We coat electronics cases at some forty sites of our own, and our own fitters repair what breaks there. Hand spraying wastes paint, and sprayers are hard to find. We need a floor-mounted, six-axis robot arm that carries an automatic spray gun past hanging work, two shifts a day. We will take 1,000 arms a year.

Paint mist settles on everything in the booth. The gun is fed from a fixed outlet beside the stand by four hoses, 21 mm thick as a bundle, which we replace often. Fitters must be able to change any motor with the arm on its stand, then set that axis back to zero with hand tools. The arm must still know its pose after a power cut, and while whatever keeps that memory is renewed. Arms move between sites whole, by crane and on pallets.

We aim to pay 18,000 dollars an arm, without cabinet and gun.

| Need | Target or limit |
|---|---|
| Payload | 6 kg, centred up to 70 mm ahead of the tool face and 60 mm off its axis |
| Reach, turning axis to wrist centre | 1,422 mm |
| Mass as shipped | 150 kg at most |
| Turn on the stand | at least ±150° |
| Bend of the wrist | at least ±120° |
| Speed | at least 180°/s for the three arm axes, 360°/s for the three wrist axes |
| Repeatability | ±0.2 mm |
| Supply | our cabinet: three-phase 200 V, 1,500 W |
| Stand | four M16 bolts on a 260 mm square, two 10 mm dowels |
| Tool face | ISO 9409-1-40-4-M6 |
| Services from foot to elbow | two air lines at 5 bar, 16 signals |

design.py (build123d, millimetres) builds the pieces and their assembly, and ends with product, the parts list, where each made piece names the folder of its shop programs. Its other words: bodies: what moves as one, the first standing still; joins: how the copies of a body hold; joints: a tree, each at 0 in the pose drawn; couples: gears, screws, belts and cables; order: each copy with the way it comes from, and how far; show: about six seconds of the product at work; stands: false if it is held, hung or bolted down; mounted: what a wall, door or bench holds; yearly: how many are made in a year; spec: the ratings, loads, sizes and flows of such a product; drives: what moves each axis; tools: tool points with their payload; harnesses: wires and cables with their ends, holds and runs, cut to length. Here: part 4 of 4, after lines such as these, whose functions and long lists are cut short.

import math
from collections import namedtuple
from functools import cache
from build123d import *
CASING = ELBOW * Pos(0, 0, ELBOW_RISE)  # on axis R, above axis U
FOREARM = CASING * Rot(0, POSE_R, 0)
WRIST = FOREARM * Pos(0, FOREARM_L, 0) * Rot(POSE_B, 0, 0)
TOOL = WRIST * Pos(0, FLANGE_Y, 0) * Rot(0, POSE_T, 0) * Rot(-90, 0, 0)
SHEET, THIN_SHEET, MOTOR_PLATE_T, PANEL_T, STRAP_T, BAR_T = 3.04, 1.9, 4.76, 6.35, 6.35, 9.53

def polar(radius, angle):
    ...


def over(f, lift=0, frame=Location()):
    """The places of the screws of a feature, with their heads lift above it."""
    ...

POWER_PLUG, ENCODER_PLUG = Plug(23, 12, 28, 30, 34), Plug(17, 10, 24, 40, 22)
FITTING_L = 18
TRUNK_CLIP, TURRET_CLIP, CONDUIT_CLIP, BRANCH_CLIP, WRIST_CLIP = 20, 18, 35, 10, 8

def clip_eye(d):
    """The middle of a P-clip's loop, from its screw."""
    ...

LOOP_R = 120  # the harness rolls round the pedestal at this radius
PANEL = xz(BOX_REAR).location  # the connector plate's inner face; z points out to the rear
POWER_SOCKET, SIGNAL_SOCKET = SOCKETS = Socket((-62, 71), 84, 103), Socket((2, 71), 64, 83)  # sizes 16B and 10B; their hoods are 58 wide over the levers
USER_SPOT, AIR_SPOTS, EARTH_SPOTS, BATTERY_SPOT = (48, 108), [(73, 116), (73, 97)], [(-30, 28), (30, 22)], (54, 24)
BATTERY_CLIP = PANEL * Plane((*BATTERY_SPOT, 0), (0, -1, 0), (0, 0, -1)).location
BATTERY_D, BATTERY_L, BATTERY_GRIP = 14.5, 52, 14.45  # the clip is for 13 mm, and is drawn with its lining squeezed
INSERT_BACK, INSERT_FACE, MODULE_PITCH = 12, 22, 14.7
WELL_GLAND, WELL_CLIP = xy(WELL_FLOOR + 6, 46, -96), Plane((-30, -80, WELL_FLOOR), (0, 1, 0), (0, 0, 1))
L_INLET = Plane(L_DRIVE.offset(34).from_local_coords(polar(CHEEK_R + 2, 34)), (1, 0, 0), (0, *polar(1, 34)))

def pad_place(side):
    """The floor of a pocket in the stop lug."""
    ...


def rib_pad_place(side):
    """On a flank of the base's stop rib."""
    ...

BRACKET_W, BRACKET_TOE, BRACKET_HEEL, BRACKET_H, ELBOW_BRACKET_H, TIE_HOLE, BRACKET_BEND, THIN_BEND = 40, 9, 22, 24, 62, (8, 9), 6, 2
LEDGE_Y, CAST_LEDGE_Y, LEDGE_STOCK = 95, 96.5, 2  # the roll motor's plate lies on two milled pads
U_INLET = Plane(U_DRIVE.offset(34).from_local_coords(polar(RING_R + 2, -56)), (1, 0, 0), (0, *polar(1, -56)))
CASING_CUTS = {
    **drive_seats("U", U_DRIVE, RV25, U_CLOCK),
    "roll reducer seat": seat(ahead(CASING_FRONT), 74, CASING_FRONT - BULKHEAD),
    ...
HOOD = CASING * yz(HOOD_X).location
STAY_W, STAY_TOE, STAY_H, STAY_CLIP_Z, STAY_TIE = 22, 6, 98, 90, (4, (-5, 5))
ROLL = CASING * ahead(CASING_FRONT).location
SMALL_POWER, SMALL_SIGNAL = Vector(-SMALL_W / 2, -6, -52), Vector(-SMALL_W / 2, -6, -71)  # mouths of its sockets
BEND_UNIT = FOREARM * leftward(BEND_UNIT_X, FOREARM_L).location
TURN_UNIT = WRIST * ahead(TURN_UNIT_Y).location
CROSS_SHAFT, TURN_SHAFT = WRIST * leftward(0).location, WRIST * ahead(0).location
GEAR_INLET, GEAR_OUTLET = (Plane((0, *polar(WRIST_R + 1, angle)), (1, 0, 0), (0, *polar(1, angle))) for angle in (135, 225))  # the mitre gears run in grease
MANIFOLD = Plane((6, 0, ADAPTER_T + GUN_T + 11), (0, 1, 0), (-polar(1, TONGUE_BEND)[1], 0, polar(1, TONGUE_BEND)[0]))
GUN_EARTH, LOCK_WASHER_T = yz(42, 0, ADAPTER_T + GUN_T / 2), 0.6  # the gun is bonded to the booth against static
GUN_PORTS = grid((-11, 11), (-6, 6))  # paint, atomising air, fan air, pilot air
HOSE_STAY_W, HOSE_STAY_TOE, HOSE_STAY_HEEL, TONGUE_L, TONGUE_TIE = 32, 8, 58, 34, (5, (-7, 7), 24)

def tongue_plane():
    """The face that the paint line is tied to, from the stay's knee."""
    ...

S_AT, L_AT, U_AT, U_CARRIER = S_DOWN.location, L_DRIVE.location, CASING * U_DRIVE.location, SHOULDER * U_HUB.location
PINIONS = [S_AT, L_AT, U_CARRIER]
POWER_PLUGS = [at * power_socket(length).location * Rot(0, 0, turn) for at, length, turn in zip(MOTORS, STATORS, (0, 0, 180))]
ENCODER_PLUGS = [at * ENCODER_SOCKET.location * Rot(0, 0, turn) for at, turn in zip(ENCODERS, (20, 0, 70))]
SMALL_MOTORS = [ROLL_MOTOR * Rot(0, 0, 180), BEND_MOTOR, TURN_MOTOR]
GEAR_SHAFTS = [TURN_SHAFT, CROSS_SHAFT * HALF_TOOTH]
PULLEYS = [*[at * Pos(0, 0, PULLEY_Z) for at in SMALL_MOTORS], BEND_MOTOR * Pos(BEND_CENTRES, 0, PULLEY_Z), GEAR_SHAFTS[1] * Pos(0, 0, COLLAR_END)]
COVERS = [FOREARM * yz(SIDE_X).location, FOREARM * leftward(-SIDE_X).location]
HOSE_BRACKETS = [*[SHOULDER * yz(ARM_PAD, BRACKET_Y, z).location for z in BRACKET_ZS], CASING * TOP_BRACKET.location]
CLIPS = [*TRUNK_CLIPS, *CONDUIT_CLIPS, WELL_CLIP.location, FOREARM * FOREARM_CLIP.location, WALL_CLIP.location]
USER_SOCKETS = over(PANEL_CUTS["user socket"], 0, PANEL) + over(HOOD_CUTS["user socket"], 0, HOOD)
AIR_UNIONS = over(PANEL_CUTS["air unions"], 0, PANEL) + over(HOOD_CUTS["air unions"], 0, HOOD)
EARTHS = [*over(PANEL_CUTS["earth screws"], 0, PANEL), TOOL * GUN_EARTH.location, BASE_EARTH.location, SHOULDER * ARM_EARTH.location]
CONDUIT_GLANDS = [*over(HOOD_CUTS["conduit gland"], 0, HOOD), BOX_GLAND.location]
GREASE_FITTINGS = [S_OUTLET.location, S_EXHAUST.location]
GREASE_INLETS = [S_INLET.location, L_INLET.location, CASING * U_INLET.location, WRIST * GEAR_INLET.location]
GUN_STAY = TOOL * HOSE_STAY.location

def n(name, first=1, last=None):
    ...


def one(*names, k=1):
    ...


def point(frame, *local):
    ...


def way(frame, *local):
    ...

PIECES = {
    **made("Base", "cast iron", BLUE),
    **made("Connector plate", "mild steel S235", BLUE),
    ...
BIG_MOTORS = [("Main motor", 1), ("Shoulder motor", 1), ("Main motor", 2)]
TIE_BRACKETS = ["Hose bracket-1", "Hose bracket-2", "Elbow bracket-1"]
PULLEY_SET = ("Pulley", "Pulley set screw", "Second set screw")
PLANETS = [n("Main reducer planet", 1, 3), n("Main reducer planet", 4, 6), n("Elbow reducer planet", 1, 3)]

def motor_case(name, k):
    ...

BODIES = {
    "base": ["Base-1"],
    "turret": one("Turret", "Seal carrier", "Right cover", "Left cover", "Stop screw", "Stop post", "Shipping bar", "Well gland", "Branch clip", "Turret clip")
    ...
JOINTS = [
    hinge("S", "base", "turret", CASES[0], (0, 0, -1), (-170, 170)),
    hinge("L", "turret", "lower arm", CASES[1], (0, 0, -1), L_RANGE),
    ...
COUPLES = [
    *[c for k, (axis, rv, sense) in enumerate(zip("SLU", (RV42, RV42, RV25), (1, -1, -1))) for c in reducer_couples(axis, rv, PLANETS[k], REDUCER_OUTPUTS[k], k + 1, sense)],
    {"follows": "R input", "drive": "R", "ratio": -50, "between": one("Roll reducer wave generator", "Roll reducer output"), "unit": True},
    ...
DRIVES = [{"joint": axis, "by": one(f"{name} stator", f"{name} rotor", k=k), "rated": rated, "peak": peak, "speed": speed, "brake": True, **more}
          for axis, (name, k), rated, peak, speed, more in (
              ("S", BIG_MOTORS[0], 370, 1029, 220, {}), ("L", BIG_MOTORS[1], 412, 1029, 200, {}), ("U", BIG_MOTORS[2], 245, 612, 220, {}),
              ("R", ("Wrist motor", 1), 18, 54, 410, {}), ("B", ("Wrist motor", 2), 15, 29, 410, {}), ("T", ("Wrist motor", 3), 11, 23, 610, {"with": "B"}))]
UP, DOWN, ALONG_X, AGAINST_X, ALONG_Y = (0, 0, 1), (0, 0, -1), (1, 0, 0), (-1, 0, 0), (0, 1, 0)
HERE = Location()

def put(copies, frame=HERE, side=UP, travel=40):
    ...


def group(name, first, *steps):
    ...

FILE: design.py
def fit_reducer(name, k, at, planets):
    unit = one(f"{name} reducer case", f"{name} reducer carrier", k=k) + n(f"{name} reducer bearing", 2 * k - 1, 2 * k) + planets
    return [group(f"{name} reducer {k}", unit, {"put": one(f"{name} case O-ring", f"{name} carrier O-ring", k=k), "in_place": "opened"}),
            put(f"@{name} reducer {k}", at, UP, 160), put(n(f"{name} case screw", 16 * k - 15, 16 * k), at)]


def fit_big_motor(k, path=None):
    (name, copy), at = BIG_MOTORS[k - 1], PINIONS[k - 1]
    return [group(f"motor {k}", motor_case(name, copy) + n(f"{name} rotor", copy), put(f"Key-{k}", at, ALONG_X, 70), put(f"Pinion-{k}", at),
                  put(f"Pinion sealing ring-{k}", at), put(f"Pinion screw-{k}", at, UP, 90)),
            {"put": [f"@motor {k}"], "path": path} if path else put(f"@motor {k}", at, DOWN, 380), put(n("Motor screw", 4 * k - 3, 4 * k), at, DOWN, 220)]


def fit_plugs(k):
    return [put(f"Power plug-{k}", POWER_PLUGS[k - 1], UP, POWER_PLUG.deep + 1), put(f"Encoder plug-{k}", ENCODER_PLUGS[k - 1], UP, ENCODER_PLUG.deep + 1)]


def fit_pulley(k):
    return [put(f"{name}-{k}", PULLEYS[k - 1], side, 50) for name, side in zip(PULLEY_SET, (UP, ALONG_X, ALONG_Y))]


def fit_small_motor(k, plate, belt, side):
    """The endless belt is slipped over the flanges while the motor is loose, and tensioned in the slots; it is listed as wound on"""
    at = SMALL_MOTORS[k - 1]
    return [group(f"wrist motor {k}", motor_case("Wrist motor", k) + n("Wrist motor rotor", k), put(plate, at),
                  put(n("Wrist motor screw", 4 * k - 3, 4 * k), at, DOWN, 90), *fit_pulley(k)),
            put(f"@wrist motor {k}", at, side, 120), {"put": [belt], "in_place": "wound"}, put(n("Motor plate screw", 4 * k - 3, 4 * k), at, side, 90)]


def fit_sleeve(k, sleeve, screws, *first):
    """Each gear bearing is pressed onto the shaft by its inner ring, and slides into the sleeve."""
    at, (near, far) = GEAR_SHAFTS[k - 1], (one("Gear bearing outer ring", "Gear bearing inner ring", k=2 * k - i) for i in (1, 0))
    return [group(f"gear shaft {k}", f"Gear shaft-{k}", put(far, at, DOWN, 50)),
            group(f"sleeve {k}", sleeve, *first, put(f"@gear shaft {k}", at), put(near, at, DOWN), put(f"Mitre gear-{k}", at, DOWN), put(f"Gear set screw-{k}", at, ALONG_X)),
            put(f"@sleeve {k}", at, UP, 60), put(screws, at)]


def fit_clip(clip, k, travel=60, frame=None):
    return [put(clip, frame or CLIPS[k - 1], UP, travel), put(f"Clip screw-{k}", CLIPS[k - 1], UP, travel)]


def fit_earth(k, travel=40):
    return [put(copy, EARTHS[k - 1], UP, travel) for copy in one("Earth lock washer", "Earth screw", k=k)]


ORDER = [
    {"put": ["Base-1"]}, put("Grease fitting-1", PANEL, UP, 200), put("Grease fitting-2", GREASE_FITTINGS[1]), put("Grease plug-1", HERE, ALONG_X),
    put("Rib pad-1", rib_pad_place(1)), put("Rib pad-2", rib_pad_place(-1)),
    group("turret", "Turret-1", put("Seal carrier-1", S_AT), put("Pinion seal-1", S_AT), put("Pinion seal-2", L_AT), put("Stop screw-1", S_AT),
          put("Conduit gland-2", CONDUIT_GLANDS[1]), put("Well gland-1", HERE, UP, 150),
          *fit_reducer("Main", 1, S_AT, PLANETS[0]), put("Grease nipple-1", HERE, UP, 150), put("Grease nipple-2", L_INLET.location),
          *fit_clip("Trunk clip-2", 2), *fit_clip("Turret clip-1", 7), *fit_clip("Branch clip-1", 5)),
    *fit_clip("Trunk clip-1", 1, 170), *fit_earth(4, 170), put("@turret", HERE, UP, 70), put(n("Main carrier bolt", 1, 9), S_AT, UP, 130),
    *fit_big_motor(1, [[0, 0, 86], [0, -10, 0], [0, 0, 24], [0, -8, 0], [0, 0, 280]]), *fit_plugs(1),
    *fit_reducer("Main", 2, L_AT, PLANETS[1]), put("Lower arm-1", L_AT, UP, 160), put(n("Main carrier bolt", 10, 18), L_AT), *fit_big_motor(2), *fit_plugs(2),
    put("Stop pad-1", pad_place(1)), put("Stop pad-2", pad_place(-1)), put(n("Grease plug", 2, 3), L_AT),
    group("elbow", "Elbow housing-1", put("Pinion seal-3", U_AT), put("Grease nipple-3", CASING * U_INLET.location), put("Cable gland-1", CASING, DOWN),
          *fit_reducer("Elbow", 1, U_AT, PLANETS[2])),
    put("@elbow", U_AT, DOWN, 100), put(n("Elbow carrier bolt", 1, 9), U_AT), *fit_big_motor(3),
    group("roll reducer", one("Roll reducer housing", "Roll reducer output", "Roll reducer wave generator"), put("Roll pulley-1", ROLL, DOWN),
          put(n("Roll pulley screw", 1, 6), ROLL, DOWN)),
    put("@roll reducer", ROLL, UP, 60), put(n("Roll reducer screw", 1, 12), ROLL),
    group("nose", "Elbow nose-1", put(one("Roll bearing outer ring", "Roll bearing inner ring"), ROLL), put("Roll seal-1", ROLL)),
    put("@nose", ROLL), put(n("Elbow nose screw", 1, 6), ROLL, UP, 70), put("Roll shaft-1", ROLL), put(n("Roll shaft screw", 1, 8), ROLL, UP, 60),
    put("Cable tube-1", ROLL, UP, 120), put(n("Cable tube screw", 1, 2), ROLL, UP, 60), *fit_small_motor(1, "Roll motor plate-1", "Roll belt-1", DOWN),
    put("Cable stay-1", ROLL, DOWN, 100), put(n("Stay screw", 1, 2), ROLL, DOWN, 100),
    put("Forearm-1", ROLL), put(n("Forearm screw", 1, 8), ROLL, UP, 30),
    put("Bend seal-1", CROSS_SHAFT), put("Wrist body-1", FOREARM, ALONG_Y, 100), put("Grease nipple-4", GREASE_INLETS[3]), put("Grease plug-4", WRIST * GEAR_OUTLET.location),
    put(one("Bend reducer housing", "Bend reducer output", "Bend reducer wave generator"), BEND_UNIT, DOWN), put(n("Bend reducer screw", 1, 8), BEND_UNIT, DOWN),
    put(n("Output screw", 1, 8), CROSS_SHAFT, UP, 90), *fit_sleeve(1, "Bearing sleeve-1", n("Sleeve screw", 1, 4)),
    put(one("Turn reducer housing", "Turn reducer output", "Turn reducer wave generator"), TURN_UNIT), put("Wrist nose-1", TURN_UNIT),
    put(n("Wrist nose screw", 1, 10), TURN_UNIT), put("Generator washer-1", TURN_UNIT), put("Generator screw-1", TURN_UNIT),
    put("Tool flange-1", TOOL), put(n("Output screw", 9, 12), TOOL),
    *fit_sleeve(2, "Cross sleeve-1", n("Cross sleeve screw", 1, 6), put("Gear seal-1", CROSS_SHAFT),
                put(one("Support bearing outer ring", "Support bearing inner ring"), CROSS_SHAFT, DOWN)),
    *fit_pulley(4), *fit_pulley(5),
    *fit_small_motor(2, "Wrist motor plate-1", "Bend belt-1", UP), *fit_small_motor(3, "Wrist motor plate-2", "Turn belt-1", UP),
    *fit_clip("Forearm clip-1", 6, 70), *fit_earth(5, 70), *fit_clip("Conduit clip-1", 3, frame=L_AT), *fit_clip("Conduit clip-2", 4, frame=L_AT),
    group("connector plate", "Connector plate-1", *[put(one(f"{name} housing", f"{name} insert"), PANEL) for name in ("Power socket", "Socket")],
          put(n("Socket screw", 1, 8), PANEL),
          put(["User socket-1", *n("Air union", 1, 2)], PANEL), put(n("Earth lock washer", 1, 2) + n("Standoff", 1, 4), PANEL, DOWN),
          put(n("Earth screw", 1, 2), PANEL, DOWN), put("Battery board-1", PANEL, DOWN),
          put(n("Board screw", 1, 4), PANEL, DOWN), put("Battery clip-1", PANEL, DOWN), put("Battery-1", PANEL, ALONG_X, 80), put("Battery clip screw-1", PANEL, DOWN)),
    put("@connector plate", PANEL), put(n("Connector plate screw", 1, 8), PANEL),
    group("junction cover", "Junction cover-1", put(["Conduit gland-1", "User socket-2", *n("Air union", 3, 4)], HOOD)),
    put("@junction cover", HOOD), put(n("Junction cover screw", 1, 4), HOOD), *fit_plugs(3),
    put("Rear cap-1", ROLL, DOWN, 80), put(n("Cap screw", 1, 6), ROLL, DOWN, 20),
    *[step for k, at in enumerate(COVERS, 1) for step in (put(f"Belt cover-{k}", at), put(n("Belt cover screw", 6 * k - 5, 6 * k), at))],
    put(n("Blanking screw", 1, 2), FOREARM), put("Eye bolt-1", CASING),
    put("Right cover-1", HERE, ALONG_X), put(n("Side cover screw", 1, 8), HERE, ALONG_X),
    put("Left cover-1", HERE, AGAINST_X), put(n("Side cover screw", 9, 12), HERE, AGAINST_X),
    put("Stop post-1"), put(n("Post screw", 1, 2), HERE, UP, 80), put(n("Shipping strap", 1, 2)), put(n("Strap screw", 1, 2)), put("Shipping bar-1", PANEL),
    put(n("Bar washer", 1, 2), PANEL), put(n("Bar bolt", 1, 2), PANEL), put(n("Bar nut", 1, 2), PANEL, DOWN, 20),
    put("Dowel-1", TOOL), put("Gun bracket-1", TOOL), put(n("Gun bracket screw", 1, 4), TOOL), put(one("Gun dowel", "Gun diamond pin"), TOOL), put("Spray gun-1", TOOL),
    put(n("Gun screw", 1, 2), TOOL), put("Hose stay-1", GUN_STAY), put(n("Hose stay screw", 1, 2), GUN_STAY), *fit_earth(3),
    *[step for k, (name, at) in enumerate(zip(TIE_BRACKETS, HOSE_BRACKETS), 1) for step in (put(name, at), put(n("Hose bracket screw", 2 * k - 1, 2 * k), at))]]

# Set screws, the stop screw, the bar's nuts and all screws in parts that spin go in with thread locker. Liquid gasket seals the carriers' faces
# round their bolts, the seal carrier, the wrist's sleeves and reducers, the grease plugs and every cover. Neither is listed
JOINS = [
    ["Seal carrier-1", "Turret-1", "press"], ["Pinion seal-1", "Seal carrier-1", "press"],
    ["Pinion seal-2", "Turret-1", "press"], ["Pinion seal-3", "Elbow housing-1", "press"],
    ["Roll seal-1", "Elbow nose-1", "press"], ["Bend seal-1", "Forearm-1", "press"], ["Gear seal-1", "Cross sleeve-1", "press"],
    ["Roll bearing outer ring-1", "Elbow nose-1", "press"], ["Support bearing inner ring-1", "Cross sleeve-1", "press"],
    *[[f"Gear bearing inner ring-{k}", f"Gear shaft-{(k + 1) // 2}", "press"] for k in range(1, 5)],
    *[[dowel, "Gun bracket-1", "press"] for dowel in one("Gun dowel", "Gun diamond pin")],
    ["Dowel-1", "Tool flange-1", "press"], ["Battery-1", "Battery clip-1", "clamp"],
    *[[pad, on, "glue"] for name, on in (("Stop pad", "Lower arm-1"), ("Rib pad", "Base-1")) for pad in n(name, 1, 2)]]


# ================================================================ wiring
# Supply rails. The controller's cabinet, with its six amplifiers, brake board and stop circuit, stands apart.
#   200 V three-phase, one amplifier an axis: S 6 A, L 9 A and U 6 A through the power socket's 40 A contacts, R, B and T 1 A each through its 10 A contacts;
#     peaks are three times that. Its leading earth contact goes to an earth screw, and the earths of the six motors, the base and the lower arm go to a second
#   24 V from the brake board, one output an axis, through the power socket: S, L and U 0.45 A, R, B and T 0.25 A each
#   5 V from the servo board, through the signal socket: 0.15 A an encoder. Supply, data and battery are three pairs in one screen, which has a pin at each end
#   3.6 V from the battery board: keeps the six encoders' turn counts while the cabinet is off
# The stop buttons open the cabinet's contactors and brake outputs, so that all six spring brakes close.
# Every wire that shares a sleeve with the motors' wires is insulated for 600 V, and every signal there is a twisted pair inside a screen.
def place(frame, at, **ways):
    return {"at": point(frame, *at), **{name: way(frame, *v) for name, v in ways.items()}}


def led(frame, *points):
    return [point(frame, *p) for p in points]


def clipped(clip, k, d):
    return {"by": clip, "after": f"Clip screw-{k}", **place(CLIPS[k - 1], clip_eye(d), along=ALONG_Y)}


def glanded(gland, frame, **more):
    return {"by": gland, **more, **place(frame, (0, 0, 7), along=UP)}


def earthed(k, out):
    return {"on": f"Earth screw-{k}", "by": "ring M5", **place(EARTHS[k - 1], (0, 0, LOCK_WASHER_T), out=out, row=UP)}


def plugged(on, drawn, by, frame, plug):
    return {"on": on, "drawn": drawn, "by": by, "keyed": "length of its branch", **place(frame, (plug.reach, 0, plug.rise), out=ALONG_X)}


def big_motor_ends(k, **more):
    axis, (name, copy) = "SLU"[k - 1], BIG_MOTORS[k - 1]
    return {f"{axis} motor": {**plugged(f"{name} stator-{copy}", f"Power plug-{k}", "M23 6", POWER_PLUGS[k - 1], POWER_PLUG), **more},
            f"{axis} encoder": {**plugged(f"{name} encoder-{copy}", f"Encoder plug-{k}", "M17 8", ENCODER_PLUGS[k - 1], ENCODER_PLUG), **more}}


def small_motor_ends(k, **more):
    return {f"{'RBT'[k - 1]} {part}": {"on": f"Wrist motor {piece}-{k}", "by": by, "keyed": "length of its branch", **more,
                                      **place(SMALL_MOTORS[k - 1], mouth, out=AGAINST_X, row=ALONG_Y)}
            for part, piece, by, mouth in (("motor", "brake", "Micro-Fit 2x3", SMALL_POWER), ("encoder", "encoder", "JST GH 7", SMALL_SIGNAL))}


def wrist_pairs(other, out, **more):
    """The two plug pairs in the rear cap, where the forearm parts from the arm."""
    return {name: {"by": by, "body": "elbow", "mates": f"{other}.{name}", **more, **place(CASING, mouth, out=out, row=UP)}
            for name, by, mouth in (("wrist power", "Micro-Fit 2x6", (32, 14, -18)), ("wrist signal", "Micro-Fit 2x7", (38, 14, 14)))}


def sleeved(*via, cover="sleeve"):
    return {"via": list(via), "cover": cover}


def pins(end, first, count):
    return [f"{end}.{pin}" for pin in range(first, first + count)]


def motor_wires(axis, sources, sinks):
    size, amps, brake = ("AWG16", 9 if axis == "L" else 6, 0.45) if axis in "SLU" else ("AWG22", 1, 0.25)
    cores = [(f"{axis} U", size, "red", amps), (f"{axis} V", size, "white", amps), (f"{axis} W", size, "blue", amps), ("PE", size, "green-yellow", 0),
             (f"{axis} brake+", "AWG24", "orange", brake), (f"{axis} brake-", "AWG24", "grey", brake)]
    return [[net, source, sink, f"{gauge} PTFE flex {colour} 600 V", load] for (net, gauge, colour, load), source, sink in zip(cores, sources, sinks)]


def base_pins(axis):
    """Three phases, earth and brake."""
    k = "SLURBT".index(axis)
    return [*pins("power", 3 * k + 1, 3), "earth splice.1", *pins("power", 2 * k + 19, 2)]


SCREENED = "screened twisted pairs with drain wire, robot cable, PTFE 600 V"


def encoder_cores(axis):
    return [(f"{axis} 5V", "red", 0.15), (f"{axis} 0V", "black", 0.15), (f"{axis} data+", "blue", 0.02), (f"{axis} data-", "white", 0.02),
            (f"{axis} screen", "grey", 0), ("VBACK", "violet", 0.001), ("GND", "brown", 0.001)]


def encoder_cable(axis, source, source_pin, sink, sink_pin):
    return {"kind": f"2x0.14 + 2x2x0.08 {SCREENED}", "d": 3.5, "from": source, "to": sink,
            "cores": [[net, str(source_pin + i), str(sink_pin + i), colour, amps] for i, (net, colour, amps) in enumerate(encoder_cores(axis))]}


def encoder_tails(k, axis):
    """Behind the signal socket the jacket ends, and the battery's pair goes on to its board."""
    sinks = pins("signal", 5 * k + 1, 5) + pins("backup", 2 * k + 1, 2)
    return [[net, source, sink, f"0.14 mm2 PTFE flex {colour} 600 V", amps] for (net, colour, amps), source, sink in zip(encoder_cores(axis), pins("jackets", 7 * k + 1, 7), sinks)]


def user_cable(k):
    """Pins 1 to 16 in three cables, whose screens have pins 17 to 19."""
    signals = zip(range(6 * k + 1, 17), ("white", "brown", "green", "yellow", "pink", "blue"))
    return {"kind": f"3x2x0.14 {SCREENED}", "d": 3.8, "from": "user in", "to": "user out",
            "cores": [*([f"user {pin}", str(pin), str(pin), colour, 0.5] for pin, colour in signals), [f"user screen {k + 1}", str(17 + k), str(17 + k), "grey", 0]]}


LOOP = [[*polar(LOOP_R, angle), z] for angle, z in ((170, 28), (135, 28), (105, 34), (85, 91), (105, 148), (135, 154), (170, 154), (210, 154))]
CONDUIT = f"sleeve {CONDUIT_CLIP - 1}"  # supple rubber tubes, which bend tighter than ribbed conduit; at their ends the wires are built up and sealed with rubber tape
BOX_SHUT = "Junction cover screw-4"
# The harness is drawn into the turret, through its two glands, and clipped there on the bench; the plugs of motors S and L go on then.
# Its loop is dressed, clipped to the base's floor and earthed there while the turret hangs over it.
# Its upper end goes through the lower arm and then through the junction cover's gland, before any of its plugs beyond are put in.
# It is long enough behind the connector plate for that to come 120 mm off the base, to change the battery.
ARM_HARNESS = {
    "name": "Arm harness", "after": "Grease nipple-2",
    "ends": {
        **{name: {"on": f"{piece} housing-1", "drawn": f"{piece} insert-1", "by": by, "amps": amps, "keyed": "size of its housing",
                  **place(PANEL, (*socket.spot, PANEL_T - INSERT_BACK), out=DOWN, row=ALONG_Y)}
           for name, piece, socket, by, amps in (("power", "Power socket", POWER_SOCKET, "heavy-duty 33", 40), ("signal", "Socket", SIGNAL_SOCKET, "heavy-duty 42", 10))},
        **{name: {"on": on, "drawn": f"User socket-{k}", "by": "M23 19", "fitted_in_place": True, **place(USER_SOCKETS[k - 1], (0, 0, -10), out=DOWN)}
           for k, (name, on) in enumerate((("user in", "Connector plate-1"), ("user out", "Junction cover-1")), 1)},
        **{f"air {k}": {"on": f"Air union-{k}", "by": "fitting", **place(at, (0, 0, -14), out=DOWN)} for k, at in enumerate(AIR_UNIONS, 1)},
        **{name: {"on": f"Earth screw-{k}", "by": "ring M5", **place(PANEL, (*EARTH_SPOTS[k - 1], -LOCK_WASHER_T), out=out, row=DOWN)}
           for k, (name, out) in enumerate((("earth", ALONG_Y), ("motor earth", AGAINST_X)), 1)},
        "base earth": earthed(4, (-0.3, -1, 0)), "arm earth": earthed(5, ALONG_Y),
        "jackets": {"by": "strip", **place(HERE, (32, -184, 66), along=(-0.8, -0.7, 0.2))},
        "earth splice": {"by": "splice", **place(HERE, (22, -192, 24), along=ALONG_X)},
        "backup": {"board": "Battery board-1", "ref": "J3"},
        **big_motor_ends(1, fitted_in_place=True), **big_motor_ends(2, fitted_in_place=True), **big_motor_ends(3, fitted_in_place=True, after="Encoder plug-3"),
        **small_motor_ends(1, after=BOX_SHUT), **wrist_pairs("Wrist harness", ALONG_Y, after=BOX_SHUT)},
    "holds": {
        "panel": place(HERE, (24, -128, 38), along=(-1, 0.1, -0.1)),
        "floor": clipped("Trunk clip-1", 1, TRUNK_CLIP),
        "roof": clipped("Trunk clip-2", 2, TRUNK_CLIP),
        "turret": place(HERE, (3, -121, 157), along=(1, 0, 0.15)),
        "wall": clipped("Turret clip-1", 7, TURRET_CLIP),
        "well gland": glanded("Well gland-1", WELL_GLAND.location),
        "well": clipped("Branch clip-1", 5, BRANCH_CLIP),
        "box": glanded("Conduit gland-2", CONDUIT_GLANDS[1]),
        "arm foot": clipped("Conduit clip-1", 3, CONDUIT_CLIP),
        "arm head": clipped("Conduit clip-2", 4, CONDUIT_CLIP),
        "hood": glanded("Conduit gland-1", CONDUIT_GLANDS[0], after="@junction cover"),
        "gland": {"by": "Cable gland-1", "after": BOX_SHUT, **place(over(CASING_CUTS["cable gland"], 0, CASING)[0], (0, 0, 6), along=UP)},
        "cap": place(CASING, (34, 72, -14), along=ALONG_Y)},

    "runs": [
        sleeved("panel", 235, [64, -150, 46], [40, -184, 54], [-40, -192, 66], "power"),
        sleeved("panel", 100, [52, -140, 48], [52, -166, 60], "jackets"),
        ["jackets", 67, "signal"],
        ["jackets", 68, "backup"],
        sleeved("panel", 185, [66, -140, 60], [40, -176, 96], "user in"),
        ["panel", 72, "base earth"],
        sleeved("panel", 130, [64, -140, 28], [64, -182, 24], "earth splice"),
        ["earth splice", 90, [-12, -216, 22], "motor earth"],
        ["power", 110, [-54, -204, 84], [-30, -222, 84], "earth"],
        ["panel", 195, [66, -128, 56], [74, -166, 84], "air 1"],
        ["panel", 190, [70, -136, 42], [78, -176, 54], "air 2"],
        sleeved("panel", 174, "floor", 675, *LOOP, "roof", 56, "turret", 98, "wall", 143, [128, -72, 194], [160, -58, 198], "box"),
        sleeved("turret", 103, [34, -104, 186], "well gland", 124, [22, -100, 266], [-2, -98, 244], "well"),
        sleeved("well", 115, [-64, -90, 242], [-70, -92, 275], "S motor"),
        sleeved("well", 210, [-70, -84, 245], [-80, -84, 320], "S encoder"),
        sleeved("well", 285, [-70, -76, 238], [-92, -20, 280], [-98, 45, 350], "L motor"),
        sleeved("well", 365, [-78, -72, 238], [-98, 10, 300], [-125, 62, 345], [-190, 68, 378], "L encoder"),
        sleeved("box", 406, [180, 58, 295], [192, 104, 370], [198, 126, 440], [190, 136, 510], "arm foot", cover=CONDUIT),
        sleeved("arm foot", 378, [166, 148, 640], "arm head"),
        ["arm foot", 115, [170, 160, 630], [156, 160, 644], "arm earth"],
        sleeved("arm head", 343, [202, 146, 1004], [236, 170, 1072], [252, 224, 1120], [232, 282, 1138], "hood", cover=CONDUIT),
        sleeved("hood", 130, *led(CASING, (105, 104, -10)), "user out"),
        ["hood", 160, *led(CASING, (100, 116, -28), (88, 124, -8)), "air 3"],
        ["hood", 190, *led(CASING, (100, 114, -28), (80, 120, 5)), "air 4"],
        sleeved("hood", 222, *led(CASING, (60, 102, -33), (15, 90, -34)), "gland"),
        sleeved("gland", 175, *led(CASING, (-6, 112, -150), (-24, 122, -190)), "U motor"),
        sleeved("gland", 230, *led(CASING, (-14, 98, -145), (-60, 78, -190)), "U encoder"),
        sleeved("hood", 164, *led(CASING, (62, 104, -22)), "cap"),
        ["cap", 72, *led(CASING, (12, 42, -12)), "R motor"],
        ["cap", 95, *led(CASING, (18, 26, -12)), "R encoder"],
        ["cap", 51, "wrist power"],
        ["cap", 61, "wrist signal"]],
    "wires": [*[wire for axis in "SLUR" for wire in motor_wires(axis, base_pins(axis), pins(f"{axis} motor", 1, 6))],
              *[wire for k, axis in enumerate("BT") for wire in motor_wires(axis, base_pins(axis), pins("wrist power", 6 * k + 1, 6))],
              ["PE", "power.PE", "earth.1", "AWG14 PTFE green-yellow 600 V"],
              *[["PE", "earth splice.1", f"{name} earth.1", "AWG14 PTFE flex green-yellow 600 V"] for name in ("motor", "base", "arm")],
              *[wire for k, axis in enumerate("SLURBT") for wire in encoder_tails(k, axis)]],
    "cables": [*[encoder_cable(axis, "jackets", 7 * k + 1, f"{axis} encoder", 1) for k, axis in enumerate("SLUR")],
               *[encoder_cable(axis, "jackets", 7 * k + 29, "wrist signal", 7 * k + 1) for k, axis in enumerate("BT")],
               *[user_cable(k) for k in range(3)],
               *[{"kind": "PU hose 6x4", "d": 6, "from": f"air {k}", "to": f"air {k + 2}"} for k in (1, 2)]]}

# Made and tested whole: its four small plugs pass the cable tube. It is tied over the ends of its sleeves with axis R at its notch, the middle of its travel.
WRIST_HARNESS = {
    "name": "Wrist harness", "after": "Motor plate screw-12",
    "ends": {**wrist_pairs("Arm harness", (0, -1, 0), after=BOX_SHUT), **small_motor_ends(2), **small_motor_ends(3)},
    "holds": {"stay": {"tie": "Cable stay-1", **place(CASING, (0, CAST_LEDGE_Y - STAY_CLIP_Z, 2), along=ALONG_Y)},
              "forearm": clipped("Forearm clip-1", 6, WRIST_CLIP),
              "fork": place(FOREARM, (-15, 420, -30), along=(0, 1, 0.6))},
    "runs": [sleeved("wrist power", 105, *led(CASING, (28, -24, -15), (6, -28, -2)), "stay"),
             sleeved("wrist signal", 112, *led(CASING, (39, -16, 14), (19, -33, 9), (-1, -16, 2)), "stay"),
             ["stay", 315, *led(CASING, (0, 100, 0), (0, 180, 0)), "forearm"],
             ["forearm", 28, "T motor"],
             ["forearm", 130, *led(FOREARM, (4, 346, -17), (14, 332, -33), (23, 314, -14)), "T encoder"],
             ["forearm", 112, *led(FOREARM, (-4, 346, -20), (-10, 385, -34)), "fork"],
             ["fork", 45, "B motor"],
             ["fork", 48, "B encoder"]],
    "wires": [wire for k, axis in enumerate("BT") for wire in motor_wires(axis, pins("wrist power", 6 * k + 1, 6), pins(f"{axis} motor", 1, 6))],
    "cables": [encoder_cable(axis, "wrist signal", 7 * k + 1, f"{axis} encoder", 1) for k, axis in enumerate("BT")]}

BATTERY_LEAD = {
    "name": "Battery lead", "after": "Battery clip screw-1",
    "ends": {"cell": {"on": "Battery-1", "by": "lead", **place(BATTERY_CLIP, clip_eye(BATTERY_GRIP) + Vector(0, BATTERY_L / 2), out=ALONG_Y)},
             "board": {"board": "Battery board-1", "ref": "J1"}},
    "runs": [["cell", 64, "board"]],
    "wires": [["BAT1", "cell.1", "board.1", "AWG26 red", 0.01], ["GND", "cell.2", "board.2", "AWG26 black", 0.01]]}

GREASE_TUBE = {
    "name": "Grease tube", "after": "Grease fitting-2",
    "ends": {name: {"on": f"Grease fitting-{k}", "by": "fitting", **place(at, (0, 0, FITTING_L), out=UP)}
             for k, (name, at) in enumerate(zip(("pedestal", "exhaust"), GREASE_FITTINGS), 1)},
    "runs": [["pedestal", 98, "exhaust"]],
    "cables": [{"kind": "PU hose 8x5", "d": 8, "from": "pedestal", "to": "exhaust"}]}

# The hoses come from a fixed outlet of the booth's paint pump, air regulator and trigger valve; a loose loop beside the base takes up axis S
# At 200 ml a minute, paint of 50 to 100 mPa s loses 1.1 to 2.3 bar in the 4.3 m of 4 mm bore; 100 l of air in each of two hoses lose 0.5 bar.
HOSE_D, HOSES = 21, [("paint", "lined PU hose 6x4", 6), ("atomising", "PU hose 6x4", 6), ("fan", "PU hose 6x4", 6), ("pilot", "PU hose 4x2.5", 4)]
ELBOW_TIE, ELBOW_TIE_DIP = (-BRACKET_HEEL - HOSE_D / 2, 0, ELBOW_BRACKET_H - TIE_HOLE[1] / 2), 25  # against the face of its bracket
SUPPLY_LOOP = [[470, 90, 225], [550, 0, 145], [465, -40, 35], [320, -10, 55], [247, 40, 180], [232, 85, 335], [232, 110, 495]]
WRIST_LOOP = [[145, 375, 980], [120, 480, 770], [100, 660, 640], [100, 860, 600], [115, 1010, 700], [122, 1015, 820]]
PAINT_LINE = {
    "name": "Paint line",
    "ends": {"booth": {"by": "open", **place(HERE, (360, 140, 115), out=(0.3, 0, 1))},
             "bond": earthed(3, ALONG_Y),
             **{name: {"on": "Spray gun-1", "by": "fitting", **place(TOOL * MANIFOLD.location, (*port, 0), out=UP)} for (name, *_), port in zip(HOSES, GUN_PORTS)}},
    "holds": {**{f"tie {k}": {"tie": f"Hose bracket-{k}", **place(at, (1 - BRACKET_HEEL, 0, BRACKET_H + HOSE_D / 2), along=ALONG_Y)}
                 for k, at in enumerate(HOSE_BRACKETS[:2], 1)},
              "tie 3": {"tie": "Elbow bracket-1", **place(HOSE_BRACKETS[2], ELBOW_TIE, along=(0, *polar(1, -ELBOW_TIE_DIP)))},
              "tails": {"tie": "Hose stay-1", **place(GUN_STAY * tongue_plane().location, (TONGUE_TIE[2], 0, HOSE_D / 2), along=ALONG_X)}},
    "runs": [sleeved("booth", 1240, *SUPPLY_LOOP, "tie 1", 221, "tie 2", 1000, [205, 90, 985], [137, 40, 1050], [20, 15, 1080], [-105, 35, 1115], [-180, 110, 1195],
                     [-150, 225, 1290], [-30, 310, 1325], "tie 3", 1760, *led(CASING, (126, 180, 65), (142, 198, -24)), *WRIST_LOOP, "tails", cover=f"light grey sleeve {HOSE_D - 1}"),
             *[["tails", 60, name] for name, *_ in HOSES], ["tails", 100, "bond"]],
    "wires": [["PE", "booth.1", "bond.1", "2.5 mm2 flex green-yellow"]],
    "cables": [{"kind": kind, "d": d, "from": "booth", "to": name} for name, kind, d in HOSES]}

HARNESSES = [GREASE_TUBE, ARM_HARNESS, WRIST_HARNESS, BATTERY_LEAD, PAINT_LINE]

product = {
    "name": "Six-axis spray-painting robot arm",
    "yearly": 1000,
    "pieces": PIECES,
    "bodies": BODIES,
    "joins": JOINS,
    "joints": JOINTS,
    "couples": COUPLES,
    "drives": DRIVES,
    "tools": [{"on": "Tool flange-1", "at": point(TOOL, 0, 0, 0), "payload_kg": 6}],
    "harnesses": HARNESSES,
    "order": ORDER,
    "show": [{"move": {"S": 35, "L": 20, "U": 32, "B": -96, "T": -3}, "seconds": 1},
             {"move": {"S": -35, "B": -24}, "seconds": 1.2},
             {"move": {"L": 28, "U": 8, "B": -16, "T": 22}, "seconds": 0.6},
             {"move": {"S": 35, "B": -104}, "seconds": 1.2},
             {"move": {"S": -70, "L": 35, "U": 15, "R": 90, "B": 73, "T": 168}, "seconds": 1.4},
             {"move": {"S": 0, "L": 0, "U": 0, "R": 0, "B": 0, "T": 0}, "seconds": 1.2}],
    "stands": False,
    "mounted": ["Base-1"],
    "spec": {"grams": 133500,
             "volts": 200, "watts": 1500,  # from the cabinet's amplifiers
             "flows": [{"of": "air", "bar": 5, "in": point(AIR_UNIONS[k], 0, 0, 8), "out": point(AIR_UNIONS[k + 2], 0, 0, 8), "bore": 3.5} for k in (0, 1)],
             "mates": [["Tool flange-1", "PCD 40"], ["Base-1", "holes 260"]]}}
